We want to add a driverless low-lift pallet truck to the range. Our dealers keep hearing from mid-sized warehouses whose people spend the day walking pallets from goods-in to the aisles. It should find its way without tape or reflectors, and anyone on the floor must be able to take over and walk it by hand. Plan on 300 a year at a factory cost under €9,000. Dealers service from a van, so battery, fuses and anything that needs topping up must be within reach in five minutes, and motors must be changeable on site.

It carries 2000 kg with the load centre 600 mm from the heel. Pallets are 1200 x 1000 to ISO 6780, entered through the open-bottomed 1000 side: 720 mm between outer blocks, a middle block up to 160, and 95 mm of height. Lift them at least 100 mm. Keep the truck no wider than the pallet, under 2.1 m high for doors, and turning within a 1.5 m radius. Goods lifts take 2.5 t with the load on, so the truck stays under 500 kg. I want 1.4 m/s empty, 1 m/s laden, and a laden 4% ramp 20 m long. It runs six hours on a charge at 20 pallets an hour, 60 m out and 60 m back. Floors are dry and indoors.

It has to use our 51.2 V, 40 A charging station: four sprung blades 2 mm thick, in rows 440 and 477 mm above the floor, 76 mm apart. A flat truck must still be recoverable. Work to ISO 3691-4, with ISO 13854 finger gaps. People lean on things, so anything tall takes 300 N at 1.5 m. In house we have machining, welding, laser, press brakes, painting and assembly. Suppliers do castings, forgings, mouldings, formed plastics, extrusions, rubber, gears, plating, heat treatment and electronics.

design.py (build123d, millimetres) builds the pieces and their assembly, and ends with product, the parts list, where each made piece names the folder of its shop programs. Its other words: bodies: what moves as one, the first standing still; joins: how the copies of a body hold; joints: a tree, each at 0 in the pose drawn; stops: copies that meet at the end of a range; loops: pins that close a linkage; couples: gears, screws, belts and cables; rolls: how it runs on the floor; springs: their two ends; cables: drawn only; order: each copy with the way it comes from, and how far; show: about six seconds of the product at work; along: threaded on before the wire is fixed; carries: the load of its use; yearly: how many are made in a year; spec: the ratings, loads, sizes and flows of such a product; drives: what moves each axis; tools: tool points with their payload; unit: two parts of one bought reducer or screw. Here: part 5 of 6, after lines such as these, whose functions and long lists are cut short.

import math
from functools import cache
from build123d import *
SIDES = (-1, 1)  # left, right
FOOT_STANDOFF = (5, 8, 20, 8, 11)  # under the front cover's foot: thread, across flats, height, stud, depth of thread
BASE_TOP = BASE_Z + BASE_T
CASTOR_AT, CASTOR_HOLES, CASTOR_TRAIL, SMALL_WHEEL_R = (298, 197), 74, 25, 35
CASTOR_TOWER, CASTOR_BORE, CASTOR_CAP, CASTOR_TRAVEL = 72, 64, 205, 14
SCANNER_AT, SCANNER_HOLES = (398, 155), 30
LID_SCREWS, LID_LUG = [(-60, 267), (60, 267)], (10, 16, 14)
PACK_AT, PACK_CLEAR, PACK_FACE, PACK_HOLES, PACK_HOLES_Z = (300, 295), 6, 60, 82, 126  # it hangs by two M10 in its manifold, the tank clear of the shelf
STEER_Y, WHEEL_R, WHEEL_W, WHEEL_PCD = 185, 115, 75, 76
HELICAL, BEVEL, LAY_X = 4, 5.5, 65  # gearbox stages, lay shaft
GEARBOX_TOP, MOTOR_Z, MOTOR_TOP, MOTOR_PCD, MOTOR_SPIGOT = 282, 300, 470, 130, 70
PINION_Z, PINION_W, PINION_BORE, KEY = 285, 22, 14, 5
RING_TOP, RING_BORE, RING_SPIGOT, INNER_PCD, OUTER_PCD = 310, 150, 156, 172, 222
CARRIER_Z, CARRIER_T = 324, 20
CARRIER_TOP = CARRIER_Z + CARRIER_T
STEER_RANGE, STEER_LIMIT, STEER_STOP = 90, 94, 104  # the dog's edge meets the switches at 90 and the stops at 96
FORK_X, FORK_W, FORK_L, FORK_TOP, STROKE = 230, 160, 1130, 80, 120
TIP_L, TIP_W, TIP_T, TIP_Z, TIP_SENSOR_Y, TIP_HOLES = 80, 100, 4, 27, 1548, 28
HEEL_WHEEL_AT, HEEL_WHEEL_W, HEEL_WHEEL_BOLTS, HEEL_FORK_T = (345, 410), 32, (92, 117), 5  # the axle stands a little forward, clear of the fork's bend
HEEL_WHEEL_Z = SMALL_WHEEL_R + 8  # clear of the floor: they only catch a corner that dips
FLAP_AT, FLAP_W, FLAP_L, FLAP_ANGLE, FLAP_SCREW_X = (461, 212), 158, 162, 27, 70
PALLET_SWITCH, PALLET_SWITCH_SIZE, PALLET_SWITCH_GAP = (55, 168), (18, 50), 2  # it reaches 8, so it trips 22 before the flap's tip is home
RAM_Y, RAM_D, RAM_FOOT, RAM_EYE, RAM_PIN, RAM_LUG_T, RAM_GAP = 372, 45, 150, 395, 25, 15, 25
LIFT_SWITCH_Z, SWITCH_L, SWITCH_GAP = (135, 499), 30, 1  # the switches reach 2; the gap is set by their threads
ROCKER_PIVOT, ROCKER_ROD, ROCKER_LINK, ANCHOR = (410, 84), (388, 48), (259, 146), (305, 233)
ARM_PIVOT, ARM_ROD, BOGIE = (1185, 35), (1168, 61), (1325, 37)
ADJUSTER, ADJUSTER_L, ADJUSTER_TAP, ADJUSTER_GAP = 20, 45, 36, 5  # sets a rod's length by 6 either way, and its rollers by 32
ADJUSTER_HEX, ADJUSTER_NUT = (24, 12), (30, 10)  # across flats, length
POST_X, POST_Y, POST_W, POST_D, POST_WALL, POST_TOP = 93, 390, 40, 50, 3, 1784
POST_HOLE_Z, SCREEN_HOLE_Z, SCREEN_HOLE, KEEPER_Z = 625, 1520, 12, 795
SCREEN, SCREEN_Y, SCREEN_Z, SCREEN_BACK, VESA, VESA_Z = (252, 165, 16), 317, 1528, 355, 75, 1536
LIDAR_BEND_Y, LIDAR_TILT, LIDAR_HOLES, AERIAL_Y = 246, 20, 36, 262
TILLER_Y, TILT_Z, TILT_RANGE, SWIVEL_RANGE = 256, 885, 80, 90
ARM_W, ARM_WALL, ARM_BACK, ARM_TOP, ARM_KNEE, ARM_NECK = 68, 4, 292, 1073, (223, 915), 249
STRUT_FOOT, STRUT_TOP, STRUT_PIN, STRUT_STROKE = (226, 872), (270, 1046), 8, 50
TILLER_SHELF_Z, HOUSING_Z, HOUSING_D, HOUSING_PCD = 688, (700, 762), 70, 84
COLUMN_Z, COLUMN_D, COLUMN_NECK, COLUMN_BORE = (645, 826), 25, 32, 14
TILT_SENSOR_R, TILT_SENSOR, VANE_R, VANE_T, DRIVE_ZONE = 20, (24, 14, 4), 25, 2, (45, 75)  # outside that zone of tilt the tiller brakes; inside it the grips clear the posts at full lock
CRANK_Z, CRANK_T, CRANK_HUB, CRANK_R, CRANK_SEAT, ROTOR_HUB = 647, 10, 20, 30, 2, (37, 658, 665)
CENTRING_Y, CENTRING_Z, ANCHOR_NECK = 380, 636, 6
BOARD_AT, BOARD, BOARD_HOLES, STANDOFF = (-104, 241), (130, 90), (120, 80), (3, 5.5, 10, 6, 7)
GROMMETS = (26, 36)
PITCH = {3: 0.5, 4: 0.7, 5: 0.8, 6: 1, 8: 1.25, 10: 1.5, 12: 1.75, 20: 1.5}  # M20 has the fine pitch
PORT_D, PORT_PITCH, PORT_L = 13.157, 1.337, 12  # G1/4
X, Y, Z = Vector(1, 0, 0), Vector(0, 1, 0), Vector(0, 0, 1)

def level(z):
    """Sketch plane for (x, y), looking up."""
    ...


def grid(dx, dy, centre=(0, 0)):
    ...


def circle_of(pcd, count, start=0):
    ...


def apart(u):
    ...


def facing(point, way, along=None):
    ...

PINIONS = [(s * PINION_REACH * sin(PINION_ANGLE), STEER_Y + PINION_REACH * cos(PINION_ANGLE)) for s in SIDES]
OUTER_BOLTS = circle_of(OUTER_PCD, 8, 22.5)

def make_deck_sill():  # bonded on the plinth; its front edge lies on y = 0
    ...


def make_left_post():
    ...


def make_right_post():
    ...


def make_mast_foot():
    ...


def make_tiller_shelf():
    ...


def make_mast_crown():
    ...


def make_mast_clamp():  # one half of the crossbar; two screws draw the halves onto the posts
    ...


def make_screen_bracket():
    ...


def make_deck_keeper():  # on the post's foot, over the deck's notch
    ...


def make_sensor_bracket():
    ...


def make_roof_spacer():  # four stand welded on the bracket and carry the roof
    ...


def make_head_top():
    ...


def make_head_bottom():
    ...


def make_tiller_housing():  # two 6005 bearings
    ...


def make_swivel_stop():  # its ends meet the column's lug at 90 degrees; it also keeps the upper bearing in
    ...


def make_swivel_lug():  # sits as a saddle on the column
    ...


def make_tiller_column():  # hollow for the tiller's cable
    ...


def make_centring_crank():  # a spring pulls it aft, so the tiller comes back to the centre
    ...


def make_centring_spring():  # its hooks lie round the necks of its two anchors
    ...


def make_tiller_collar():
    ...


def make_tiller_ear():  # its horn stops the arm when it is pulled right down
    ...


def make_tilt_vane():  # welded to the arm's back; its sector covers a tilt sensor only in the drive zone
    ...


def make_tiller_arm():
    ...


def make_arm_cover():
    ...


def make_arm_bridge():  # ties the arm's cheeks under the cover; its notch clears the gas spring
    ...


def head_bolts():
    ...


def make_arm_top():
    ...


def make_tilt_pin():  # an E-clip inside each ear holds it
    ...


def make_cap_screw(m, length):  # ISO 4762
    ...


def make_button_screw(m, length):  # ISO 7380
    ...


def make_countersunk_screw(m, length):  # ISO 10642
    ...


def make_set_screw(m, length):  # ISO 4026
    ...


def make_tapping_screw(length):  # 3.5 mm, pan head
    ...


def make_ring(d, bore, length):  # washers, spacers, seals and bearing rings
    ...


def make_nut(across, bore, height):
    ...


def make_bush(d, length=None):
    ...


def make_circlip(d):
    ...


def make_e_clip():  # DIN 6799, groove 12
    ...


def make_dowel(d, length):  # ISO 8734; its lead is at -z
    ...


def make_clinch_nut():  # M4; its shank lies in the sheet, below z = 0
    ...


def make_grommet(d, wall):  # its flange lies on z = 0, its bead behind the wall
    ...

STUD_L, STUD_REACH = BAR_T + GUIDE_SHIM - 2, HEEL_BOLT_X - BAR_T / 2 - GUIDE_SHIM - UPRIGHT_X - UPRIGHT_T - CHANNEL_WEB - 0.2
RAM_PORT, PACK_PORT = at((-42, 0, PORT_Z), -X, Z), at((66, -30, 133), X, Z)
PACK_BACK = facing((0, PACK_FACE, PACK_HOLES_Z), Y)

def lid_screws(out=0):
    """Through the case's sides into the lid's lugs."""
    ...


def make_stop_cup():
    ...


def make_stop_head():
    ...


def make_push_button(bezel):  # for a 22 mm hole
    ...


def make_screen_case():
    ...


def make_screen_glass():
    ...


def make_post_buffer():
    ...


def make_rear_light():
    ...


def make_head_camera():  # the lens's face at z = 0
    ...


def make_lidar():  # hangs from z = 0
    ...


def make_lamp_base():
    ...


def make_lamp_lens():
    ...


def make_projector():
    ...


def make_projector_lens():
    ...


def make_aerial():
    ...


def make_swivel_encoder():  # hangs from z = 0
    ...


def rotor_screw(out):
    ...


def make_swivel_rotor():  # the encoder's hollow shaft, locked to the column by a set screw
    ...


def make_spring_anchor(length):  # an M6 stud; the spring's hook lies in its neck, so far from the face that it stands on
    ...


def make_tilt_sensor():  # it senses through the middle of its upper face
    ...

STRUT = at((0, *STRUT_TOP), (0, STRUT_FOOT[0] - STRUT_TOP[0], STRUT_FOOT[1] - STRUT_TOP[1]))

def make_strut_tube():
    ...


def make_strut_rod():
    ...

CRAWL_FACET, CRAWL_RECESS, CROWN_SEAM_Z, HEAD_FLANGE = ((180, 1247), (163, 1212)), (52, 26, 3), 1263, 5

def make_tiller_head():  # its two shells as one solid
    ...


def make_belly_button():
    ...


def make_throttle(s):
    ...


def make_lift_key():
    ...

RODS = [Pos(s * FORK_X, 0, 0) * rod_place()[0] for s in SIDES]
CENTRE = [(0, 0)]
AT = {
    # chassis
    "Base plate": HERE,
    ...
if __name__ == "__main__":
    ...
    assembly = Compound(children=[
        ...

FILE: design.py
        *[place * make_deck_sill() for place in AT["Deck sill"]],  # Deck sill
        *[place * make_button_screw(5, 12) for place in AT["Deck screw"]],  # Deck screw
        *[place * make_stop_cup() for place in AT["Stop cup"]],  # Stop cup
        *[place * make_stop_head() for place in AT["Stop head"]],  # Stop head
        *[place * make_nut(57, 50, 5) for place in AT["Stop nut"]],  # Stop nut
        *[place * make_push_button(28) for place in AT["Deck button"]],  # Deck button
        *[place * make_nut(27, 22, 4) for place in AT["Button nut"]],  # Button nut
        *[place * make_deck_keeper() for place in AT["Deck keeper"]],  # Deck keeper
        *[place * make_button_screw(3, 12) for place in AT["Keeper screw"]],  # Keeper screw
        *[place * make_mast_foot() for place in AT["Mast foot"]],  # Mast foot
        *[place * make_left_post() for place in AT["Left post"]],  # Left post
        *[place * make_right_post() for place in AT["Right post"]],  # Right post
        *[place * make_grommet(GROMMETS[0], POST_WALL) for place in AT["Post grommet"]],  # Post grommet
        *[place * make_grommet(SCREEN_HOLE, POST_WALL) for place in AT["Screen grommet"]],  # Screen grommet
        *[place * make_tiller_shelf() for place in AT["Tiller shelf"]],  # Tiller shelf
        *[place * make_mast_crown() for place in AT["Mast crown"]],  # Mast crown
        *[place * make_cap_screw(8, 35) for place in AT["Long mast screw"]],  # Long mast screw
        *[place * make_cap_screw(8, 20) for place in AT["Short mast screw"]],  # Short mast screw
        *[place * make_mast_clamp() for place in AT["Mast clamp"]],  # Mast clamp
        *[place * make_cap_screw(6, 50) for place in AT["Clamp screw"]],  # Clamp screw
        *[place * make_rear_light() for place in AT["Rear light"]],  # Rear light
        *[place * make_post_buffer() for place in AT["Post buffer"]],  # Post buffer
        *[place * make_screen_bracket() for place in AT["Screen bracket"]],  # Screen bracket
        *[place * make_cap_screw(5, 10) for place in AT["Screen bracket screw"]],  # Screen bracket screw
        *[place * make_screen_case() for place in AT["Screen case"]],  # Screen case
        *[place * make_screen_glass() for place in AT["Screen glass"]],  # Screen glass
        *[place * make_cap_screw(4, 10) for place in AT["Screen screw"]],  # Screen screw
        *[place * make_sensor_bracket() for place in AT["Sensor bracket"]],  # Sensor bracket
        *[place * make_cap_screw(5, 12) for place in AT["Sensor bracket screw"]],  # Sensor bracket screw
        *[place * make_lidar() for place in AT["Lidar"]],  # Lidar
        *[place * make_cap_screw(3, 10) for place in AT["Lidar screw"]],  # Lidar screw
        *[place * make_head_top() for place in AT["Head top"]],  # Head top
        *[place * make_tapping_screw(55) for place in AT["Roof screw"]],  # Roof screw
        *[place * make_roof_spacer() for place in AT["Roof spacer"]],  # Roof spacer
        *[place * make_head_bottom() for place in AT["Head bottom"]],  # Head bottom
        *[place * make_tapping_screw(13) for place in AT["Head screw"]],  # Head screw
        *[place * make_head_camera() for place in AT["Head camera"]],  # Head camera
        *[place * make_lamp_base() for place in AT["Lamp base"]],  # Lamp base
        *[place * make_lamp_lens() for place in AT["Lamp lens"]],  # Lamp lens
        *[place * make_button_screw(3, 10) for place in AT["Lamp screw"]],  # Lamp screw
        *[place * make_nut(5.5, 3, 2.4) for place in AT["Lamp nut"]],  # Lamp nut
        *[place * make_projector() for place in AT["Projector"]],  # Projector
        *[place * make_projector_lens() for place in AT["Projector lens"]],  # Projector lens
        *[place * make_button_screw(3, 10) for place in AT["Projector screw"]],  # Projector screw
        *[place * make_nut(5.5, 3, 2.4) for place in AT["Projector nut"]],  # Projector nut
        *[place * make_aerial() for place in AT["Aerial"]],  # Aerial
        *[place * make_nut(10, 6, 3.2) for place in AT["Aerial nut"]],  # Aerial nut
        *[place * make_tiller_housing() for place in AT["Tiller housing"]],  # Tiller housing
        *[place * make_cap_screw(6, 20) for place in AT["Housing screw"]],  # Housing screw
        *[place * make_ring(47, 32, 12) for place in AT["Column bearing outer"]],  # Column bearing outer
        *[place * make_ring(32, 25, 12) for place in AT["Column bearing inner"]],  # Column bearing inner
        *[place * make_tiller_column() for place in AT["Tiller column"]],  # Tiller column
        *[place * make_circlip(25) for place in AT["Column clip"]],  # Column clip
        *[place * make_swivel_lug() for place in AT["Swivel lug"]],  # Swivel lug
        *[place * make_swivel_stop() for place in AT["Swivel stop"]],  # Swivel stop
        *[place * make_cap_screw(5, 20) for place in AT["Swivel stop screw"]],  # Swivel stop screw
        *[place * make_swivel_encoder() for place in AT["Swivel encoder"]],  # Swivel encoder
        *[place * make_cap_screw(4, 10) for place in AT["Encoder screw"]],  # Encoder screw
        *[place * make_swivel_rotor() for place in AT["Swivel rotor"]],  # Swivel rotor
        *[place * make_set_screw(4, 6) for place in AT["Rotor screw"]],  # Rotor screw
        *[place * make_centring_crank() for place in AT["Centring crank"]],  # Centring crank
        *[place * make_set_screw(5, 10) for place in AT["Crank screw"]],  # Crank screw
        *[place * make_spring_anchor(CRANK_Z - CENTRING_Z) for place in AT["Crank anchor"]],  # Crank anchor
        *[place * make_spring_anchor(TILLER_SHELF_Z - CENTRING_Z) for place in AT["Shelf anchor"]],  # Shelf anchor
        *[place * make_centring_spring() for place in AT["Centring spring"]],  # Centring spring
        *[place * make_tiller_collar() for place in AT["Tiller collar"]],  # Tiller collar
        *[place * make_set_screw(6, 20) for place in AT["Collar screw"]],  # Collar screw
        *[place * make_tiller_ear() for place in AT["Tiller ear"]],  # Tiller ear
        *[place * make_bush(16) for place in AT["Ear bush"]],  # Ear bush
        *[place * make_tilt_sensor() for place in AT["Tilt sensor"]],  # Tilt sensor
        *[place * make_countersunk_screw(3, 12) for place in AT["Tilt sensor screw"]],  # Tilt sensor screw
        *[place * make_tilt_pin() for place in AT["Tilt pin"]],  # Tilt pin
        *[place * make_e_clip() for place in AT["Tilt clip"]],  # Tilt clip
        *[place * make_tiller_arm() for place in AT["Tiller arm"]],  # Tiller arm
        *[place * make_arm_top() for place in AT["Arm top"]],  # Arm top
        *[place * make_arm_bridge() for place in AT["Arm bridge"]],  # Arm bridge
        *[place * make_tilt_vane() for place in AT["Tilt vane"]],  # Tilt vane
        *[place * make_arm_cover() for place in AT["Arm cover"]],  # Arm cover
        *[place * make_clinch_nut() for place in AT["Arm cover nut"]],  # Arm cover nut
        *[place * make_countersunk_screw(4, 8) for place in AT["Arm cover screw"]],  # Arm cover screw
        *[place * make_strut_tube() for place in AT["Strut tube"]],  # Strut tube
        *[place * make_strut_rod() for place in AT["Strut rod"]],  # Strut rod
        *[place * make_dowel(STRUT_PIN, 55) for place in AT["Strut foot pin"]],  # Strut foot pin
        *[place * make_dowel(STRUT_PIN, ARM_W + 2) for place in AT["Strut top pin"]],  # Strut top pin
        *[place * make_ring(12, 8.2, 13) for place in AT["Short spacer"]],  # Short spacer
        *[place * make_ring(12, 8.2, 26) for place in AT["Long spacer"]],  # Long spacer
        *[place * make_tiller_head() for place in AT["Tiller head"]],  # Tiller head
        *[place * make_belly_button() for place in AT["Belly button"]],  # Belly button
        *[place * make_throttle(-1) for place in AT["Left throttle"]],  # Left throttle
        *[place * make_throttle(1) for place in AT["Right throttle"]],  # Right throttle
        *[place * make_ring(20, 0, CRAWL_RECESS[2] + 1) for place in AT["Crawl button"]],  # Crawl button
        *[place * make_lift_key() for place in AT["Lift key"]],  # Lift key
        *[place * make_cap_screw(8, 20) for place in AT["Head bolt"]],  # Head bolt
    ])


# ---------------------------------------------------------------- the product

S355, S235, DC01, C45, CRMO = "structural steel S355", "mild steel S235", "steel DC01", "steel C45", "alloy steel 42CrMo4"
SILVER, SLATE, COAL, BLACK = "#9c9d9f paint", "#505255 paint", "#2b2c2e paint", "#1b1b1d paint"
DARK_PLASTIC, BLACK_PLASTIC, ZINC = "#46484b plastic", "#1b1b1d plastic", "zinc steel"
SHARED = {"Guard tab": "cover_tab", "Camera cover tab": "cover_tab", "Foot block": "cover_block", "Rod key": "pin_key", "Rocker key": "pin_key"}
MADE = [
    (S355, COAL, ["Base plate", "Bulkhead", "Upright", "Partition", "Shelf", "Anchor lug", "Cylinder lug", "Drive seat", "Drive plate", "Ram lug", "Ram pad", "Rocker lug", "Fork top",
                  "Fork side", "Fork boss", "Tip wall", "Tip sole", "Rocker", "Link plate", "Push rod", "Rod block", "Rod cheek", "Arm hub", "Arm cheek", "Arm web", "Arm lug", "Bogie plate"]),
    ("structural steel S690QL", COAL, ["Heel plate"]),  # 363 MPa at the rod slot's corner under a quarter more load
    (S355, SILVER, ["Rear wall"]),
    (S355, ZINC, ["Guide bar", "Tiller column", "Swivel lug", "Swivel stop", "Centring crank"]),
    (S355, BLACK, ["Tiller ear", "Tiller collar"]),
    (S235, COAL, ["Heel wheel fork", "Foot guard", "Guard plate", "Conduit", "Rod key", "Rocker key"]),
    (S235, ZINC, ["Bridge plate", "Rail post", "Band rail", "Front deck post", "Rear deck post", "Pack bracket", "Dock bracket", "Sensor bracket", "Roof spacer"]),
    (S235, SLATE, ["Mast foot", "Left post", "Right post", "Tiller shelf", "Mast crown", "Deck keeper"]),
    (S235, BLACK, ["Mast clamp", "Tiller arm", "Arm top", "Arm bridge", "Tilt vane"]),
    (DC01, SILVER, ["Skirt", "Left panel", "Right panel", "Panel tab", "Camera cover tab", "Panel tongue", "Shield", "Hatch", "Camera cover", "Cover cap"]),
    (DC01, COAL, ["Pallet flap", "Striker plate", "Guard tab"]),
    (DC01, BLACK, ["Screen bracket", "Arm cover"]),
    (DC01, ZINC, ["Fan bracket"]),
    (C45, "steel", ["Roller axle", "Heel axle", "Tilt pin"]),
    (C45, ZINC, ["Cylinder pin"]),
    (CRMO, "steel", ["Link pin", "Rod pin", "Rocker pin", "Steering pinion"]),
    (CRMO, "blackened steel", ["Arm pin"]),
    ("spring steel", "blackened steel", ["Centring spring"]),
    ("aluminium 6061-T6", "aluminium", ["Tiller housing"]),
    ("aluminium 5052-H32", "aluminium", ["Drive tray"]),
    ("copper", "silver", ["Charging contact"]),
    ("PC V0", "#a6a7a9 plastic", ["Charging plate"]),
    ("ABS V0", BLACK_PLASTIC, ["Contact cover"]),
    ("ABS", "#a6a7a9 plastic", ["Front cover", "Cover block", "Foot block"]),
    ("ABS", BLACK_PLASTIC, ["Band", "Lap strip", "Lead clamp", "Camera bezel"]),
    ("ABS", DARK_PLASTIC, ["Deck", "Deck sill", "Head top", "Head bottom"]),
    ("PC", "#d6efff plastic", ["LED lens"]),
    ("FR4", "green", ["Control board", "LED board"]),
]
# Screws in tapped metal go in with medium threadlocker, unless they have a locking patch.
SCREWS = {
    "ISO4762 M3x10": ["Lidar screw"],
    "ISO4762 M4x10": ["Unit screw", "Tray unit screw", "Screen screw", "Encoder screw"],
    "ISO4762 M4x30": ["Fan screw"],
    "ISO4762 M5x10": ["Guard screw", "Tab screw", "Fan bracket screw", "Screen bracket screw"],
    "ISO4762 M5x12": ["Pinion screw", "Sensor bracket screw", "Lug screw"],
    "ISO4762 M5x20": ["Flange screw", "Swivel stop screw"],
    "ISO4762 M5x25": ["Scanner screw"],
    "ISO4762 M5x30": ["Block screw", "Foot screw"],
    "ISO4762 M6x16": ["Battery screw", "Tray screw", "Dock bolt"],
    "ISO4762 M6x20": ["Bridge screw", "Housing screw"],
    "ISO4762 M6x25": ["Motor screw"],
    "ISO4762 M6x50": ["Clamp screw"],
    "ISO4762 M8x20": ["Castor screw", "Short mast screw", "Head bolt"],
    "ISO4762 M8x30": ["Outer ring screw"],
    "ISO4762 M8x35": ["Long mast screw", "Inner ring screw"],
    "ISO4762 M10x12": ["Steering dog", "Steering stop"],
    "ISO4762 M10x20": ["Wheel screw", "Pack screw"],
    "ISO4762 M10x25": ["Manifold screw"],
    "ISO4762 M10x40": ["Drive bolt"],
    "ISO7380 M3x6": ["Board screw"],
    "ISO7380 M3x10": ["Lamp screw", "Projector screw"],
    "ISO7380 M3x12": ["Keeper screw"],
    "ISO7380 M4x5": ["Hatch screw"],
    "ISO7380 M4x8": ["Tongue screw", "Bumper screw"],
    "ISO7380 M4x10": ["Lid screw"],
    "ISO7380 M5x8": ["Shield screw"],
    "ISO7380 M5x12": ["Deck screw", "Striker screw", "Hinge screw"],
    "ISO7380 M10x25": ["Stud screw"],
    "ISO10642 M3x12": ["Tilt sensor screw"],
    "ISO10642 M4x8": ["Arm cover screw"],
    "ISO10642 M4x12": ["Tip screw"],
    "ISO10642 M8x35": ["Heel fork screw"],
    "ISO10642 M10x35": ["Heel bolt"],
    "ISO4026 M4x6": ["Rotor screw"],
    "ISO4026 M5x10": ["Crank screw"],
    "ISO4026 M6x10": ["Axle set screw"],
    "ISO4026 M6x12": ["Pin screw"],
    "ISO4026 M6x20": ["Collar screw"],
    "TAPPING 3.5x9.5": ["Contact screw", "Contact cover screw", "LED screw", "Depth camera screw"],
    "TAPPING 3.5x13": ["Head screw", "Dock screw"],
    "TAPPING 3.5x38": ["Lead clamp screw"],
    "TAPPING 3.5x55": ["Roof screw"],
}
STANDARD = {
    "BEARING 6204": ["Roller bearing inner", "Roller bearing outer"],
    "BEARING 6005": ["Column bearing inner", "Column bearing outer"],
    "ISO4035 M8x1": ["Lift switch nut", "Steering switch nut"],
    "ISO4032 M3": ["Lamp nut", "Projector nut"],
    "ISO4032 M5": ["Lug nut"],
    "ISO4035 M6": ["Aerial nut"],
    "ISO4035 M20x1.5": ["Rod lock nut"],
    "ISO7040 M8": ["Heel fork nut"],
    "CLINCH M4": ["Skirt nut", "Shield nut", "Fan nut", "Tongue nut", "Arm cover nut"],
    "DIN6799 12": ["Tilt clip"],
}


def tapped(plane, points, m, depth, pitch=None):
    """Threads that run from the plane against its normal."""
    return [{"male": False, "d": m, "pitch": pitch or PITCH[m], "from": list(plane.from_local_coords((*spot[:2], 0))), "to": list(plane.from_local_coords((*spot[:2], -depth)))} for spot in points]


def threaded(d, pitch, z0, z1):
    return [{"male": True, "d": d, "pitch": pitch, "from": [0, 0, z0], "to": [0, 0, z1]}]


def standoff_threads(m, _, height, stud, depth):
    return threaded(m, PITCH[m], 0, -stud) + tapped(level(height), CENTRE, m, depth)


GEARBOX, MOTOR = "helical-bevel drive gearbox 22:1 with taper roller bearings", "servo motor 48 V 1.5 kW with 16 N m brake and encoder"
STEER_UNIT, ENCODER = "servo motor 48 V 400 W with planetary gearbox 35:1", "absolute multiturn safety encoder 24 V, CANopen Safety"
SLEWING, GUIDE = "four-point slewing ring, 84 teeth, module 3", "combined mast roller 62 x 30 stud, 9.4 kN radial, 3.1 kN axial"
CASTOR = "spring-loaded twin-wheel plate castor 70 mm, 300 kg, travel 14 mm, preload 500 N, 17 N/mm"
SWIVEL_UNIT = "hollow-shaft steer-by-wire encoder 25 mm with viscous damper 1 N m s/rad, 24 V, CAN"

CYLINDER, POWER_PACK = "single-acting hydraulic cylinder 45 x 120, 210 bar", "hydraulic power unit 48 V 1.2 kW, 190 bar, with check, relief and lowering valves"
CELLS, HEAD_UNIT = "LiFePO4 battery 51.2 V 54.9 Ah with protection board and thermistor", "tiller head 24 V, CAN, with throttles, keys and a belly button with 2 NC contacts"
GAS_SPRING, HINGE, STOP = "damped gas spring with eyes 8/18, stroke 50, length 180, 400 N", "spring hinge 158 mm with stop", "emergency stop button 24 V in recessed cup, twist release, 2 NC"
SWITCH_THREAD, NUT_22 = threaded(8, 1, 0, SWITCH_L), tapped(level(4), CENTRE, 22, 4, 1)
BOUGHT = [  # names, what is bought, material, finish, grams, threads
    (["Gearbox housing"], GEARBOX, "cast iron", COAL, 11500, tapped(level(GEARBOX_TOP), OUTER_BOLTS, 8, 12) + tapped(level(MOTOR_Z), circle_of(MOTOR_PCD, 4, 45), 6, 17)),
    (["Input pinion"], GEARBOX, "steel", "steel", 190, []),
    (["Lay shaft"], GEARBOX, "steel", "steel", 1300, []),
    (["Lay shaft bearing"], GEARBOX, "steel", "steel", 38, []),
    (["Wheel shaft"], GEARBOX, "steel", "steel", 2100, tapped(facing((21, 0, WHEEL_R), -X, Y), [(u, -v) for u, v in circle_of(WHEEL_PCD, 5)], 10, 12)),
    (["Taper bearing"], GEARBOX, "steel", "steel", 230, []),
    (["Shaft seal"], GEARBOX, "rubber NBR", "black rubber", 15, []),
    (["Wheel centre"], "polyurethane drive wheel 230 x 75", "cast iron", COAL, 3900, []),
    (["Tyre"], "polyurethane drive wheel 230 x 75", "polyurethane", BLACK_PLASTIC, 1200, []),
    (["Motor housing"], MOTOR, "aluminium", BLACK, 1700, []),
    (["Motor stator"], MOTOR, "steel", "copper", 3600, []),
    (["Motor rotor"], MOTOR, "steel", "steel", 2600, []),
    (["Motor bearing"], MOTOR, "steel", "steel", 65, []),
    (["Motor brake"], MOTOR, "steel", ZINC, 1700, []),
    (["Motor encoder"], MOTOR, "aluminium", BLACK, 130, []),
    (["Slewing outer ring"], SLEWING, "steel", "steel", 3900, tapped(level(RING_TOP), [(0, OUTER_PCD / 2)], 10, 20)),
    (["Slewing inner ring"], SLEWING, "steel", "steel", 3500, tapped(level(CARRIER_Z), circle_of(INNER_PCD, 8, 22.5), 8, 20)),
    (["Steering motor case"], STEER_UNIT, "aluminium", BLACK, 1900, []),
    (["Steering rotor"], STEER_UNIT, "steel", "steel", 550, []),
    (["Steering output"], STEER_UNIT, "steel", "steel", 520, SHAFT_END := tapped(facing((0, 0, PINION_Z + 0.5 - CARRIER_TOP), -Z), CENTRE, 5, 14)),
    (["Steering encoder case"], ENCODER, "aluminium", "aluminium", 480, []),
    (["Steering encoder shaft"], ENCODER, "steel", "steel", 140, SHAFT_END),
    (["Pinion washer"], "large washer 5.3 x 20 x 1.2", "steel", ZINC, 3, []),
    (["Castor plate"], CASTOR, "steel", COAL, 1200, []),
    (["Castor slider"], CASTOR, "steel", ZINC, 1050, []),
    (["Suspension spring"], CASTOR, "spring steel", "blackened steel", 320, []),
    (["Castor fork"], CASTOR, "steel", COAL, 480, []),
    (["Castor wheels"], CASTOR, "polyurethane", BLACK_PLASTIC, 520, []),
    (["Heel wheel"], "polyurethane wheel 70 x 32 on needle bearing, bore 12", "polyurethane", BLACK_PLASTIC, 280, []),
    (["Load roller"], "polyurethane load roller 74 x 68 on a steel core", "steel", BLACK_PLASTIC, 620, []),
    (["Roller shim"], "shim ring DIN 988 20 x 28 x 1.5", "steel", "steel", 4, []),
    (["Link shim"], "shim ring DIN 988 16 x 22 x 1.8, or thinner to suit the plates", "steel", "steel", 2.5, []),
    (["Guide channel"], "hot-rolled mast profile size 0, 86.5 x 36, 435 long", S355, COAL, 4450, []),
    (["Guide stud"], GUIDE, "steel", "steel", 430, tapped(facing((0, 0, -STUD_L), -Z), CENTRE, 10, 24)),
    (["Guide roller"], GUIDE, "steel", "steel", 280, []),
    (["Guide shim"], "shim ring DIN 988 30 x 42 x 1, or 0.5 to 2 to suit the welded chassis", "steel", "steel", 5, []),
    (["Stud washer"], "large washer 10.5 x 40 x 3", "steel", ZINC, 27, []),
    (["Cylinder barrel"], CYLINDER, "steel", BLACK, 1900, tapped(Plane(RAM_PORT), CENTRE, PORT_D, PORT_L + 2, PORT_PITCH)),
    (["Cylinder ram"], CYLINDER, "steel", "chrome", 2500, []),
    (["Pack tank"], POWER_PACK, "HDPE", "white plastic", 1500, []),
    (["Tank clip"], "worm-drive hose clip 80 to 100, DIN 3017", "steel", ZINC, 30, []),
    (["Pack manifold"], POWER_PACK, "aluminium", "aluminium", 2600, tapped(Plane(PACK_PORT), CENTRE, PORT_D, PORT_L + 2, PORT_PITCH) + tapped(PACK_BACK, apart(PACK_HOLES / 2), 10, 20)),
    (["Pack motor"], POWER_PACK, "steel", BLACK, 5200, []),
    (["Pack hose end"], "45 degree hose end DN6 with sealed G1/4 adaptor, 400 bar", "steel", ZINC, 90, threaded(PORT_D, PORT_PITCH, 0, -PORT_L)),
    (["Cylinder hose end"], "90 degree hose end DN6 with sealed G1/4 adaptor, 400 bar", "steel", ZINC, 95, threaded(PORT_D, PORT_PITCH, 0, -PORT_L)),
    (["Rocker bush"], "flanged hardened steel bush 20 x 23 x 11.5, flange 30, greased, 150 MPa oscillating", "steel", "steel", 12, []),
    (["Rocker eye bush", "Lug bush"], "flanged hardened steel bush 16 x 18 x 12, flange 24, greased, 150 MPa oscillating", "steel", "steel", 6, []),
    (["Rod nipple", "Rocker nipple"], "grease nipple DIN 71412 C M6, 90 degrees", "steel", ZINC, 8, threaded(6, PITCH[6], 0, -5.5)),
    (["Hub bush"], "flanged composite bush 20 x 23 x 21.5, flange 30", "steel", "bronze", 20, []),
    (["Link bush", "Anchor bush", "Cheek bush", "Ear bush"], "flanged composite bush 16 x 18 x 12, flange 24", "steel", "bronze", 6, []),
    (["Cylinder clip", "Column clip"], "shaft circlip DIN 471 25 x 1.2, groove 23.9 x 1.3", "spring steel", "blackened steel", 2, []),
    (["Rocker clip"], "shaft circlip DIN 471 20 x 1.2, groove 19 x 1.3", "spring steel", "blackened steel", 1.3, []),
    (["Link clip", "Rod clip"], "shaft circlip DIN 471 16 x 1, groove 15.2 x 1.1", "spring steel", "blackened steel", 0.7, []),
    (["Heel axle clip"], "shaft circlip DIN 471 12 x 1, groove 11.5 x 1.1", "spring steel", "blackened steel", 0.5, []),
    (["Spring pin"], "slotted spring pin ISO 8752 4 x 30, heavy duty, 11.24 kN", "spring steel", "blackened steel", 2, []),
    (["Drive pin"], "hardened dowel pin 8 m6 x 30, steel, ISO 8734", "hardened steel, 60 HRC", "ground steel", 12, []),
    (["Strut foot pin"], "hardened dowel pin 8 m6 x 55, steel, ISO 8734", "hardened steel, 60 HRC", "ground steel", 22, []),
    (["Strut top pin"], "hardened dowel pin 8 m6 x 70, steel, ISO 8734", "hardened steel, 60 HRC", "ground steel", 28, []),
    (["Rod adjuster"], "turnbuckle stud M20 x 1.5, left and right hand, 102 long, class 10.9", "steel", ZINC, 260,
     [thread for s in SIDES for thread in threaded(ADJUSTER, PITCH[ADJUSTER], s * ADJUSTER_HEX[1] / 2, s * (ADJUSTER_HEX[1] / 2 + ADJUSTER_L))]),
    (["Block lock nut"], "thin nut ISO 4035 M20 x 1.5, left hand", "steel", ZINC, 36, tapped(level(ADJUSTER_NUT[1]), CENTRE, ADJUSTER, ADJUSTER_NUT[1])),
    (["Shoulder screw"], "low-head shoulder screw 16 x 13, M12, with locking patch", "steel", "blackened steel", 48, threaded(12, PITCH[12], -13, -24)),
    (["Short spacer"], "spacer sleeve 8.2 x 12 x 13", "PA6", BLACK_PLASTIC, 1, []),
    (["Long spacer"], "spacer sleeve 8.2 x 12 x 26", "PA6", BLACK_PLASTIC, 2, []),
    (["Hook screw"], "shoulder screw DIN 923 M5, shoulder 7 x 2.5", "steel", ZINC, 4, threaded(5, PITCH[5], 0, -7)),
    (["Crank anchor"], "spring anchor M6, 10 x 17", "steel", ZINC, 9, threaded(6, PITCH[6], 0, -9)),
    (["Shelf anchor"], "spring anchor M6, 10 x 58", "steel", ZINC, 34, threaded(6, PITCH[6], 0, -9)),
    (["Cable lug"], "tinned copper cable lug DIN 46234, M5", "copper", "tin", 4, []),
    (["Large grommet"], "snap-in grommet for a 36 mm hole, 10 mm wall", "rubber EPDM", "black rubber", 3, []),
    (["Small grommet"], "snap-in grommet for a 26 mm hole, 10 mm wall", "rubber EPDM", "black rubber", 2, []),
    (["Post grommet"], "snap-in grommet for a 26 mm hole, 3 mm wall", "rubber EPDM", "black rubber", 1, []),
    (["Screen grommet"], "snap-in grommet for a 12 mm hole, 3 mm wall", "rubber EPDM", "black rubber", 0.5, []),
    (["Standoff"], "hexagon standoff M3 x 10, male and female", "brass", "brass", 2, standoff_threads(*STANDOFF)),
    (["Foot standoff"], "hexagon standoff M5 x 20, male and female", "steel", ZINC, 8, standoff_threads(*FOOT_STANDOFF)),
    (["Fixed leaf"], HINGE, "steel", COAL, 120, []),
    (["Moving leaf"], HINGE, "steel", COAL, 70, []),
    (["Strut tube"], GAS_SPRING, "steel", BLACK, 90, []),
    (["Strut rod"], GAS_SPRING, "steel", "chrome", 45, []),
    (["Battery case"], CELLS, "steel", BLACK, 6200, []),
    (["Battery lid"], CELLS, "steel", BLACK, 950, [thread for place in lid_screws(-2.5) for thread in tapped(Plane(place), CENTRE, 4, LID_LUG[0])]),
    (["Cell stack"], CELLS, "aluminium", "#2f66b0 plastic", 21500, []),
    (["Battery board"], CELLS, "FR4", "green plastic", 450, []),
    (["Battery plug"], "keyed battery plug 80 V 160 A with CAN contacts", "PC", "#b3161b plastic", 130, []),
    (["Traction drive"], "servo drive 48 V 120 A with brake and encoder outputs and safe torque off, CAN", "aluminium", "aluminium", 750, []),
    (["Steering drive"], "servo drive 48 V 30 A with safe torque off, CAN", "aluminium", "aluminium", 420, []),
    (["Safety controller"], "safety controller 24 V 6 W with speed monitor, CANopen Safety and Ethernet", "PC", "yellow plastic", 520, []),
    (["Computer"], "embedded computer 12 V 40 W with Wi-Fi", "aluminium", BLACK, 1300, []),
    (["Ethernet switch"], "Ethernet switch 24 V 4 W with PoE", "aluminium", BLACK, 180, []),
    (["Converter 24 V"], "DC-DC converter 48 V to 24 V 10 A", "aluminium", "aluminium", 300, []),
    (["Converter 12 V"], "DC-DC converter 48 V to 12 V 8 A", "aluminium", "aluminium", 210, []),
    (["Main fuse"], "fuse 80 V 125 A in holder with tap fuses of 2 x 5 A and 2 x 50 A", "PA6", BLACK_PLASTIC, 170, []),
    (["Branch fuses"], "fuse block 80 V with fuses of 100 A, 40 A and 30 A", "PA6", BLACK_PLASTIC, 140, []),
    (["Minus busbar"], "covered busbar 80 V 250 A with 8 studs", "PA6", BLACK_PLASTIC, 260, []),
    (["Supply terminals"], "distribution block 24 V 10 A with 4 keyed sockets", "PA6", DARK_PLASTIC, 40, []),
    (["CAN hub"], "CAN distribution box 24 V with 8 keyed sockets", "PA6", DARK_PLASTIC, 90, []),
    (["Sensor box"], "sensor distribution box 24 V with 6 keyed sockets and a trunk socket", "PA6", DARK_PLASTIC, 90, []),
    (["Precharge relay"], "precharge relay 80 V 5 A with 33 Ohm 25 W resistor, coil 24 V", "aluminium", "aluminium", 90, []),
    (["Contactor"], "contactor 80 V 150 A, coil 24 V", "PA6", BLACK_PLASTIC, 320, []),
    (["Sounder"], "warning sounder 24 V 2 W, 90 dB", "PA6", BLACK_PLASTIC, 45, []),
    (["Fan"], "fan 60 x 25, 24 V 2 W", "PBT", BLACK_PLASTIC, 60, []),
    (["Lift switch", "Steering switch"], "inductive proximity switch M8 x 30, 24 V", "brass", "nickel", 15, SWITCH_THREAD),
    (["Pallet switch"], "inductive proximity switch M18 x 50, 24 V, flush, range 8 mm", "brass", "nickel", 50, threaded(18, 1, 0, PALLET_SWITCH_SIZE[1])),
    (["Pallet switch nut"], "panel nut M18 x 1", "brass", "nickel", 8, tapped(level(4), CENTRE, 18, 4, 1)),
    (["Scanner"], "2D safety lidar 24 V 3 W", "PC", BLACK_PLASTIC, 130, tapped(level(0), [(0, s * SCANNER_HOLES / 2) for s in SIDES], 5, 9)),
    (["Tip sensor"], "laser sensor 24 V 1 W with two tested safety outputs", "PC", BLACK_PLASTIC, 60, tapped(level(0), grid(TIP_HOLES, TIP_HOLES), 4, 8)),
    (["Bumper"], "safety edge 28 x 24, 24 V, self-adhesive", "rubber EPDM", "black rubber", 620, []),
    (["Bumper end"], "end cap for safety edge", "PA6", BLACK_PLASTIC, 9, []),
    (["Power switch"], "latching push switch 22 mm, 60 V 5 A", "stainless steel", "steel", 45, threaded(22, 1, 0, -14)),
    (["Deck button"], "lit push button 22 mm, 24 V", "PC", BLACK_PLASTIC, 22, threaded(22, 1, 0, -14)),
    (["Power switch nut", "Button nut"], "panel nut M22 x 1", "brass", "nickel", 8, NUT_22),
    (["Charge socket"], "touch-proof charging socket 60 V 40 A with pilot contact and cap", "PA6", BLACK_PLASTIC, 90, threaded(40, 1.5, 0, -16)),
    (["Socket nut"], "panel nut M40 x 1.5", "PA6", BLACK_PLASTIC, 5, tapped(level(5), CENTRE, 40, 5, 1.5)),
    (["Stop cup"], STOP, "PC", BLACK_PLASTIC, 60, threaded(50, 1.5, 0, -20)),
    (["Stop head"], STOP, "PC", "#b3161b plastic", 20, []),
    (["Stop nut"], "panel nut M50 x 1.5", "PA6", BLACK_PLASTIC, 6, tapped(level(5), CENTRE, 50, 5, 1.5)),
    (["Depth camera"], "depth camera 5 V 3 W, USB", "aluminium", BLACK, 80, []),
    (["Screen case"], "touch screen 10.1 in, 12 V 8 W, VESA 75", "aluminium", BLACK, 850, tapped(facing((0, SCREEN_BACK, 0), Y, -X), grid(VESA, VESA, (0, VESA_Z)), 4, 10)),
    (["Screen glass"], "touch screen 10.1 in, 12 V 8 W, VESA 75", "glass", "#101012 plastic", 190, []),
    (["Rear light"], "LED strip light 12 V 1 W, self-adhesive", "PC", "white plastic", 3, []),
    (["Post buffer"], "self-adhesive buffer 22 x 22 x 5", "polyurethane", DARK_PLASTIC, 3, []),
    (["Lidar"], "3D lidar 24 V 7 W", "aluminium", BLACK, 265, tapped(level(0), grid(LIDAR_HOLES, LIDAR_HOLES), 3, 7)),
    (["Head camera"], "camera module 5 V 1 W, USB", "aluminium", BLACK, 15, []),
    (["Lamp base"], "LED marker lamp 24 V 2 W", "PC", BLACK_PLASTIC, 12, []),
    (["Lamp lens"], "LED marker lamp 24 V 2 W", "PC", "#f2b01e plastic", 14, []),
    (["Projector"], "LED warning projector 24 V 10 W on its yoke", "aluminium", BLACK, 320, []),
    (["Projector lens"], "LED warning projector 24 V 10 W on its yoke", "glass", "#8fe3dc plastic", 20, []),
    (["Aerial"], "Wi-Fi aerial with M6 stud", "PC", BLACK_PLASTIC, 9, threaded(6, 1, 0, -8)),
    (["Swivel encoder"], SWIVEL_UNIT, "aluminium", "aluminium", 140, []),
    (["Swivel rotor"], SWIVEL_UNIT, "steel", "steel", 70, tapped(Plane(rotor_screw(ROTOR_HUB[0] / 2)), CENTRE, 4, (ROTOR_HUB[0] - COLUMN_D) / 2)),
    (["Tilt sensor"], "flat inductive proximity switch 24 V, range 2.5 mm", "PA6", BLACK_PLASTIC, 5, []),
    (["Tiller head"], HEAD_UNIT, "PA6-GF30", BLACK_PLASTIC, 1900, tapped(facing((0, 0, ARM_TOP), -Z, -X), head_bolts(), 8, 16)),
    (["Belly button"], HEAD_UNIT, "PA6", "#d0191f plastic", 70, []),
    (["Left throttle", "Right throttle"], HEAD_UNIT, "PA6", "#f0cb1c plastic", 40, []),
    (["Crawl button"], HEAD_UNIT, "PA6", DARK_PLASTIC, 2, []),
    (["Lift key"], HEAD_UNIT, "PA6", "#f0cb1c plastic", 2, []),
]


def every(*names):
    """The copies of those pieces; a name that ends in a number is one copy."""
    return [copy for name in names for copy in ([f"{name}-{k + 1}" for k in range(len(AT[name]))] if name in AT else [name])]


def share(k, count, *names):
    """The kth of so many equal shares of each piece's copies."""
    return [copy for name in names for n in [len(AT[name]) // count] for copy in every(name)[k * n:(k + 1) * n]]


def place_of(copy):
    name, number = copy.rsplit("-", 1)
    return AT[name][int(number) - 1]


def rounded(vector):
    return [round(v, 4) + 0.0 for v in vector]


def put(way, travel, *names):
    return [{"put": every(*names), "from": rounded(way), "travel": travel}]


def each(way, travel, *names):
    return [step for copy in every(*names) for step in put(way, travel, copy)]


def led(path, *names):
    return [{"put": every(*names), "path": [rounded(move) for move in path]}]


def axially(travel, *names):
    """Each copy comes along its own z axis; from behind, if the travel is negative."""
    ways = {}
    for copy in every(*names):
        ways.setdefault(tuple(rounded(Plane(place_of(copy)).z_dir * math.copysign(1, travel))), []).append(copy)
    return [step for way, copies in ways.items() for step in put(way, abs(travel), *copies)]


def sideways(travel, *names):
    """The left copies come from the left, the right ones from the right."""
    return [step for k, s in enumerate(SIDES) for step in put(X * s, travel, *share(k, 2, *names))]


def group(name, *steps):
    return [{"group": name, "steps": [step for part in steps for step in part]}]


def hinge(name, on, moves, point, axis, **more):
    return {"name": name, "type": "hinge", "on": on, "moves": moves, "at": rounded(point), "axis": rounded(axis), **more}


def joined(how, first, second):
    """Each copy of the piece with more copies, to its own one of the other."""
    a, b = every(first), every(second)
    count = max(len(a), len(b))
    return [[a[k * len(a) // count], b[k * len(b) // count], how] for k in range(count)]


ARM_TURN = 59
HANDS = list(enumerate(("left", "right")))
BODIES = {
    "frame": ["Base plate-1"],
    "drive unit": every("Gearbox housing", "Slewing outer ring", "Outer ring screw", "Steering dog", "Lay shaft bearing", "Taper bearing", "Shaft seal", "Motor housing", "Motor stator",
                        "Motor bearing", "Motor brake", "Motor encoder", "Motor screw"),
    "drive wheel": every("Wheel shaft", "Wheel centre", "Tyre", "Wheel screw"),
    "lay shaft": every("Lay shaft"),
    "traction rotor": every("Motor rotor", "Input pinion"),
    "encoder pinion": every("Steering encoder shaft") + share(0, 2, "Steering pinion", "Pinion washer", "Pinion screw"),
    "motor pinion": every("Steering output") + share(1, 2, "Steering pinion", "Pinion washer", "Pinion screw"),
    "steering rotor": every("Steering rotor"),
    "carriage": every("Heel plate", "Ram lug", "Ram pad", "Rocker lug", "Rocker key", "Fork top", "Fork side", "Fork boss", "Conduit", "Tip wall", "Tip sole", "Tip sensor", "Tip screw", "Heel wheel fork", "Heel fork screw", "Heel fork nut", "Heel axle",
                      "Heel axle clip", "Shield", "Shield screw", "Shield nut", "Hatch", "Hatch screw", "Striker plate", "Striker screw", "Fixed leaf", "Hinge screw", "Pallet switch", "Pallet switch nut", "Guide bar",
                      "Guide stud", "Guide shim", "Stud washer", "Stud screw", "Heel bolt", "Cylinder ram", "Cylinder pin-2", "Cylinder clip-2", "Pin screw-2", "Rocker pin", "Rocker clip", "Rocker nipple", "Arm pin", "Spring pin"),
    "flap": every("Moving leaf", "Pallet flap"),
    "tiller column": every("Tiller column", "Column bearing inner", "Column clip", "Swivel lug", "Tiller collar", "Collar screw", "Tiller ear", "Ear bush", "Tilt sensor", "Tilt sensor screw",
                           "Strut foot pin", "Short spacer", "Swivel rotor", "Rotor screw", "Centring crank", "Crank screw", "Crank anchor"),
    "tiller arm": every("Tiller arm", "Arm top", "Arm bridge", "Tilt vane", "Arm cover", "Arm cover nut", "Arm cover screw", "Tilt pin", "Tilt clip", "Strut top pin", "Long spacer", "Tiller head", "Belly button", "Left throttle",
                        "Right throttle", "Crawl button", "Lift key", "Head bolt"),
    "strut tube": every("Strut tube"),
    "strut rod": every("Strut rod"),
}
JOINTS = [
    hinge("steering", "frame", "drive unit", (0, STEER_Y, RING_TOP), Z, range=[-STEER_RANGE, STEER_RANGE]),
    hinge("traction", "drive unit", "drive wheel", (0, STEER_Y, WHEEL_R), X),
    hinge("lay shaft", "drive unit", "lay shaft", (LAY_X, STEER_Y, 210), Z),
    hinge("traction rotor", "drive unit", "traction rotor", (0, STEER_Y, MOTOR_Z), Z),
    hinge("encoder pinion", "frame", "encoder pinion", (*PINIONS[0], CARRIER_Z), Z),
    hinge("motor pinion", "frame", "motor pinion", (*PINIONS[1], CARRIER_Z), Z),
    hinge("steering rotor", "frame", "steering rotor", (*PINIONS[1], CARRIER_TOP + 70), Z),
    {"name": "lift", "type": "slide", "on": "frame", "moves": "carriage", "at": [0, RAM_Y, RAM_EYE], "axis": [0, 0, 1], "range": [0, STROKE]},
    hinge("flap", "carriage", "flap", (0, *FLAP_AT), X, range=[-FLAP_ANGLE, 0], holds_by=["Fixed leaf-1", "Moving leaf-1"]),
    # upright, the grips would meet the posts at 43 degrees: the spring keeps the tiller straight, and the truck neither drives nor steers until it is pulled down
    hinge("tiller swivel", "frame", "tiller column", (0, TILLER_Y, HOUSING_Z[1]), Z, range=[-SWIVEL_RANGE, SWIVEL_RANGE], after={"tiller tilt": DRIVE_ZONE[0]}, holds_by="hand"),
    hinge("tiller tilt", "tiller column", "tiller arm", (0, TILLER_Y, TILT_Z), X, range=[0, TILT_RANGE], holds_by="hand"),
    hinge("strut eye", "tiller arm", "strut tube", (0, *STRUT_TOP), X),
    {"name": "strut stroke", "type": "slide", "on": "strut tube", "moves": "strut rod", "at": [0, *STRUT_TOP], "axis": rounded(Plane(STRUT).z_dir), "range": [-STRUT_STROKE, 0]},
]
LOOPS = [{"between": ["strut rod", "tiller column"], "at": [0, *STRUT_FOOT], "axis": [1, 0, 0]}]
WHEELS = [["traction", "Tyre-1"]]
for k, hand in HANDS:
    s = SIDES[k]
    BODIES |= {
        f"{hand} rocker": share(k, 2, "Rocker", "Rocker bush", "Rocker eye bush", "Link bush"),
        f"{hand} link": share(k, 2, "Link plate", "Link pin", "Link shim", "Link clip"),
        f"{hand} rod": share(k, 2, "Push rod", "Rod block", "Rod adjuster", "Block lock nut", "Rod lock nut", "Rod cheek", "Rod key", "Rod pin", "Rod clip", "Rod nipple"),
        f"{hand} arm": share(k, 2, "Arm hub", "Arm cheek", "Arm web", "Arm lug", "Hub bush", "Lug bush", "Cheek bush"),
        f"{hand} bogie": share(k, 2, "Bogie plate", "Shoulder screw", "Roller axle", "Axle set screw", "Roller shim", "Roller bearing inner"),
        f"{hand} heel wheel": share(k, 2, "Heel wheel"),
        f"{hand} castor slider": share(k, 2, "Castor slider"),
        f"{hand} castor": share(k, 2, "Castor fork"),
        f"{hand} castor wheels": share(k, 2, "Castor wheels"),
    }
    JOINTS += [
        hinge(f"{hand} rocker", "carriage", f"{hand} rocker", (s * FORK_X, *ROCKER_PIVOT), X),
        hinge(f"{hand} link", f"{hand} rocker", f"{hand} link", (s * FORK_X, *ROCKER_LINK), X),
        hinge(f"{hand} rod", f"{hand} rocker", f"{hand} rod", (s * FORK_X, *ROCKER_ROD), X),
        hinge(f"{hand} arm", "carriage", f"{hand} arm", (s * FORK_X, *ARM_PIVOT), X),
        # the bogie swings freely, and the floor keeps it level at every height
        hinge(f"{hand} bogie", f"{hand} arm", f"{hand} bogie", (s * FORK_X, *BOGIE), X, range=[0, ARM_TURN], after={"lift": STROKE}, holds_by="load"),
        hinge(f"{hand} heel wheel", "carriage", f"{hand} heel wheel", (s * HEEL_WHEEL_AT[0], HEEL_WHEEL_AT[1], HEEL_WHEEL_Z), X),
        {"name": f"{hand} suspension", "type": "slide", "on": "frame", "moves": f"{hand} castor slider", "at": [s * CASTOR_AT[0], CASTOR_AT[1], BASE_TOP], "axis": [0, 0, 1], "range": [0, CASTOR_TRAVEL]},
        hinge(f"{hand} castor", f"{hand} castor slider", f"{hand} castor", (s * CASTOR_AT[0], CASTOR_AT[1], 82), Z),
        hinge(f"{hand} castor wheels", f"{hand} castor", f"{hand} castor wheels", (s * CASTOR_AT[0], CASTOR_AT[1] - CASTOR_TRAIL, SMALL_WHEEL_R), X),
    ]
    LOOPS += [{"between": [f"{hand} link", "frame"], "at": [s * FORK_X, *ANCHOR], "axis": [1, 0, 0]},
              {"between": [f"{hand} rod", f"{hand} arm"], "at": [s * FORK_X, *ARM_ROD], "axis": [1, 0, 0]}]
    WHEELS.append([f"{hand} castor wheels", f"Castor wheels-{k + 1}"])
    for n, end in enumerate(("lower", "upper")):
        name = f"{hand} {end} guide"
        BODIES[name] = share(2 * k + n, 4, "Guide roller")
        JOINTS.append(hinge(name, "carriage", name, (STUDS[2 * k + n] * Pos(0, 0, 20)).position, X))
    for n, end in enumerate(("front", "rear")):
        name = f"{hand} {end} roller"
        BODIES[name] = share(2 * k + n, 4, "Load roller", "Roller bearing outer")
        JOINTS.append(hinge(name, f"{hand} bogie", name, (s * FORK_X, *ROLLERS[n]), X))
        WHEELS.append([name, f"Load roller-{2 * k + n + 1}"])

OUTER_CHEEKS = [f"Rod cheek-{n}" for n in (1, 2, 7, 8)]
JOINS = [join for how, pairs in {
    "weld": [("Bulkhead", "Base plate"), ("Upright", "Base plate"), ("Upright", "Bulkhead"), ("Partition", "Base plate"), ("Partition", "Bulkhead"), ("Shelf", "Partition"),
             ("Rear wall", "Shelf"), ("Rear wall", "Base plate"), ("Anchor lug", "Shelf"), ("Cylinder lug", "Base plate"), ("Cylinder lug", "Bulkhead"), ("Skirt", "Base plate"),
             ("Guard plate", "Foot guard"), ("Guard tab", "Foot guard"), ("Rail post", "Bridge plate"), ("Band rail", "Rail post"), ("Front deck post", "Band rail"), ("Rear deck post", "Bridge plate"), ("Drive seat", "Partition"),
             ("Drive seat", "Bulkhead"), ("Guide channel", "Upright"), ("Guide channel", "Bulkhead"), ("Guide channel", "Base plate"), ("Fork boss", "Fork side"), ("Roof spacer", "Sensor bracket"), ("Tilt vane", "Tiller arm"),
             ("Ram lug", "Heel plate"), ("Ram pad", "Ram lug"), ("Rocker lug", "Heel plate"), ("Fork top", "Heel plate"), ("Fork side", "Heel plate"), ("Fork side", "Fork top"), ("Tip wall", "Fork top"),
             ("Tip sole", "Tip wall"), ("Tip sole", "Fork side"), ("Pallet flap", "Moving leaf"), ("Arm cheek", "Arm hub"), ("Arm lug", "Arm hub"),
             *((cheek, f"{'Push rod' if n % 2 else 'Rod block'}-{n // 4 + 1}") for n, cheek in enumerate(every("Rod cheek"))), *zip(every("Rod key"), OUTER_CHEEKS),
             ("Rocker key-1", "Rocker lug-1"), ("Rocker key-2", "Rocker lug-4"), ("Conduit-1", "Fork side-1"), ("Conduit-2", "Fork side-4"),
             ("Arm web", "Arm hub"), ("Arm web", "Arm cheek"), ("Arm lug", "Arm web"), ("Swivel lug", "Tiller column"),
             ("Panel tab-1", "Left panel"), ("Panel tab-2", "Left panel"), ("Panel tongue-1", "Left panel"), ("Panel tab-3", "Right panel"), ("Panel tab-4", "Right panel"),
             ("Panel tongue-2", "Right panel"), ("Cover cap", "Camera cover"), ("Camera cover tab", "Camera cover"), ("Left post", "Mast foot"), ("Right post", "Mast foot"),
             ("Tiller shelf", "Left post"), ("Tiller shelf", "Right post"), ("Mast crown", "Left post"), ("Mast crown", "Right post"), ("Tiller ear", "Tiller collar"), ("Arm top", "Tiller arm"), ("Arm bridge", "Tiller arm")],
    "press": [("Battery plug", "Battery case"), ("Link bush", "Rocker"), ("Rocker bush", "Rocker"), ("Rocker eye bush", "Rocker"), ("Anchor bush", "Anchor lug"),
              ("Hub bush", "Arm hub"), ("Lug bush", "Arm lug"), ("Cheek bush", "Arm cheek"), ("Ear bush", "Tiller ear"), ("Spring pin", "Fork boss"), ("Roller bearing outer", "Load roller"),
              ("Column bearing outer", "Tiller housing"), ("Column bearing inner-2", "Tiller column"), ("Strut foot pin", "Tiller ear"), ("Strut top pin", "Tiller arm"), ("Drive pin", "Drive seat"),
              ("Skirt nut", "Skirt"), ("Shield nut", "Shield"), ("Fan nut", "Fan bracket"), ("Tongue nut", "Panel tongue"), ("Arm cover nut", "Arm cover"),
              ("Input pinion", "Motor rotor"),  # over the key, up to the shaft's shoulder
              ("Pack motor", "Pack manifold"),  # its maker bolts it on over this spigot
              ("Pack tank", "Pack manifold"),
              ("Heel axle", "Heel wheel fork"),
              ("Rocker pin-1", "Rocker lug-1"), ("Rocker pin-2", "Rocker lug-4"), ("Link pin-1", "Link plate-1"), ("Link pin-2", "Link plate-1"), ("Link pin-3", "Link plate-4"),
              ("Link pin-4", "Link plate-4"), *zip(every("Rod pin"), OUTER_CHEEKS)],
    "snap": [("Cylinder clip", "Cylinder pin"), ("Column clip", "Tiller column"), ("Rocker clip", "Rocker pin"),
             ("Link clip", "Link pin"), ("Rod clip", "Rod pin"), ("Heel axle clip", "Heel axle"), ("Tilt clip", "Tilt pin"), ("Small grommet", "Bridge plate"), ("Large grommet", "Bridge plate"),
             *((f"{what} grommet-{k + 1}", f"{hand.title()} post") for what in ("Post", "Screen") for k, hand in HANDS)],
    "clamp": [("Tank clip", "Pack tank")],
    "glue": [("Cover block", "Front cover"), ("Cover block", "Band"), ("Foot block", "Front cover"), ("Lap strip", "Front cover"), ("Lap strip", "Band"), ("Deck sill", "Deck"),
             ("LED lens", "Band"), ("Camera bezel", "Camera cover"), ("Bumper", "Skirt"),
             ("Head camera-1", "Head top"), ("Head camera-2", "Head bottom"), ("Rear light", "Mast clamp-2"), ("Post buffer-1", "Left post"), ("Post buffer-2", "Right post"),
             ("Projector lens", "Projector")],  # as its maker seals it in
}.items() for first, second in pairs for join in joined(how, first, second)]


def fork_linkage(k):
    """One fork's rocker, rod, roller arm and bogie, built on the bench."""
    mine, hand, s = lambda *names: share(k, 2, *names), HANDS[k][1], SIDES[k]
    ends = lambda travel, name: [step for n, way in enumerate((-X, X)) for step in put(way, travel, *mine(name)[n::2])]
    rollers = [group(f"{hand} roller {n + 1}", put(Z, 10, *share(2 * k + n, 4, "Load roller")), put(X, 90, *share(2 * k + n, 4, "Roller axle")),
                     *(put(way, 35, *share(4 * k + 2 * n + m, 8, "Roller bearing inner", "Roller bearing outer")) for m, way in enumerate((-X, X))),
                     axially(20, *share(2 * k + n, 4, "Roller shim"))) for n in range(2)]
    bogie = group(f"{hand} bogie", put(Z, 10, mine("Bogie plate")[0]), *rollers, put(X, 20, f"@{hand} roller 1"), put(X, 20, f"@{hand} roller 2"), put(X, 20, mine("Bogie plate")[1]),
                  axially(15, *mine("Axle set screw")))
    jaw = lambda n, bar: put(Z, 10, *mine(bar)) + put(-X, 20, mine("Rod cheek")[n]) + put(X, 20, mine("Rod cheek")[n + 2]) + put(X * s, 10, mine("Rod key")[n])
    along = Plane(RODS[k]).y_dir
    adjuster = group(f"{hand} adjuster", put(Z, 10, *mine("Rod adjuster")), put(-along, ADJUSTER_L, *mine("Block lock nut")), put(along, ADJUSTER_L, *mine("Rod lock nut")))
    rod = group(f"{hand} rod", jaw(1, "Push rod"), adjuster, put(-along, ADJUSTER_L, f"@{hand} adjuster"), group(f"{hand} jaw", jaw(0, "Rod block")), put(-along, ADJUSTER_L, f"@{hand} jaw"))
    rocker = group(f"{hand} rocker", put(Z, 10, *mine("Rocker")), axially(15, *mine("Rocker bush", "Rocker eye bush", "Link bush")))
    return group(f"{hand} linkage", put(Z, 10, *mine("Arm hub")), put(Y, 20, *mine("Arm web")), put((0, -0.5, 0.87), 40, *mine("Arm lug")), ends(30, "Arm cheek"), axially(25, *mine("Hub bush")), axially(15, *mine("Lug bush", "Cheek bush")),
                 rod, put(Z, 60, f"@{hand} rod"), rocker, put(Z, 80, f"@{hand} rocker"), axially(-62, *mine("Rod pin")), axially(10, *mine("Rod clip", "Rod nipple")),
                 ends(30, "Link plate"), axially(-62, mine("Link pin")[0]), axially(10, mine("Link shim")[0]), axially(10, mine("Link clip")[0]),
                 bogie, put(Y, 130, f"@{hand} bogie"), axially(28, *mine("Shoulder screw")))
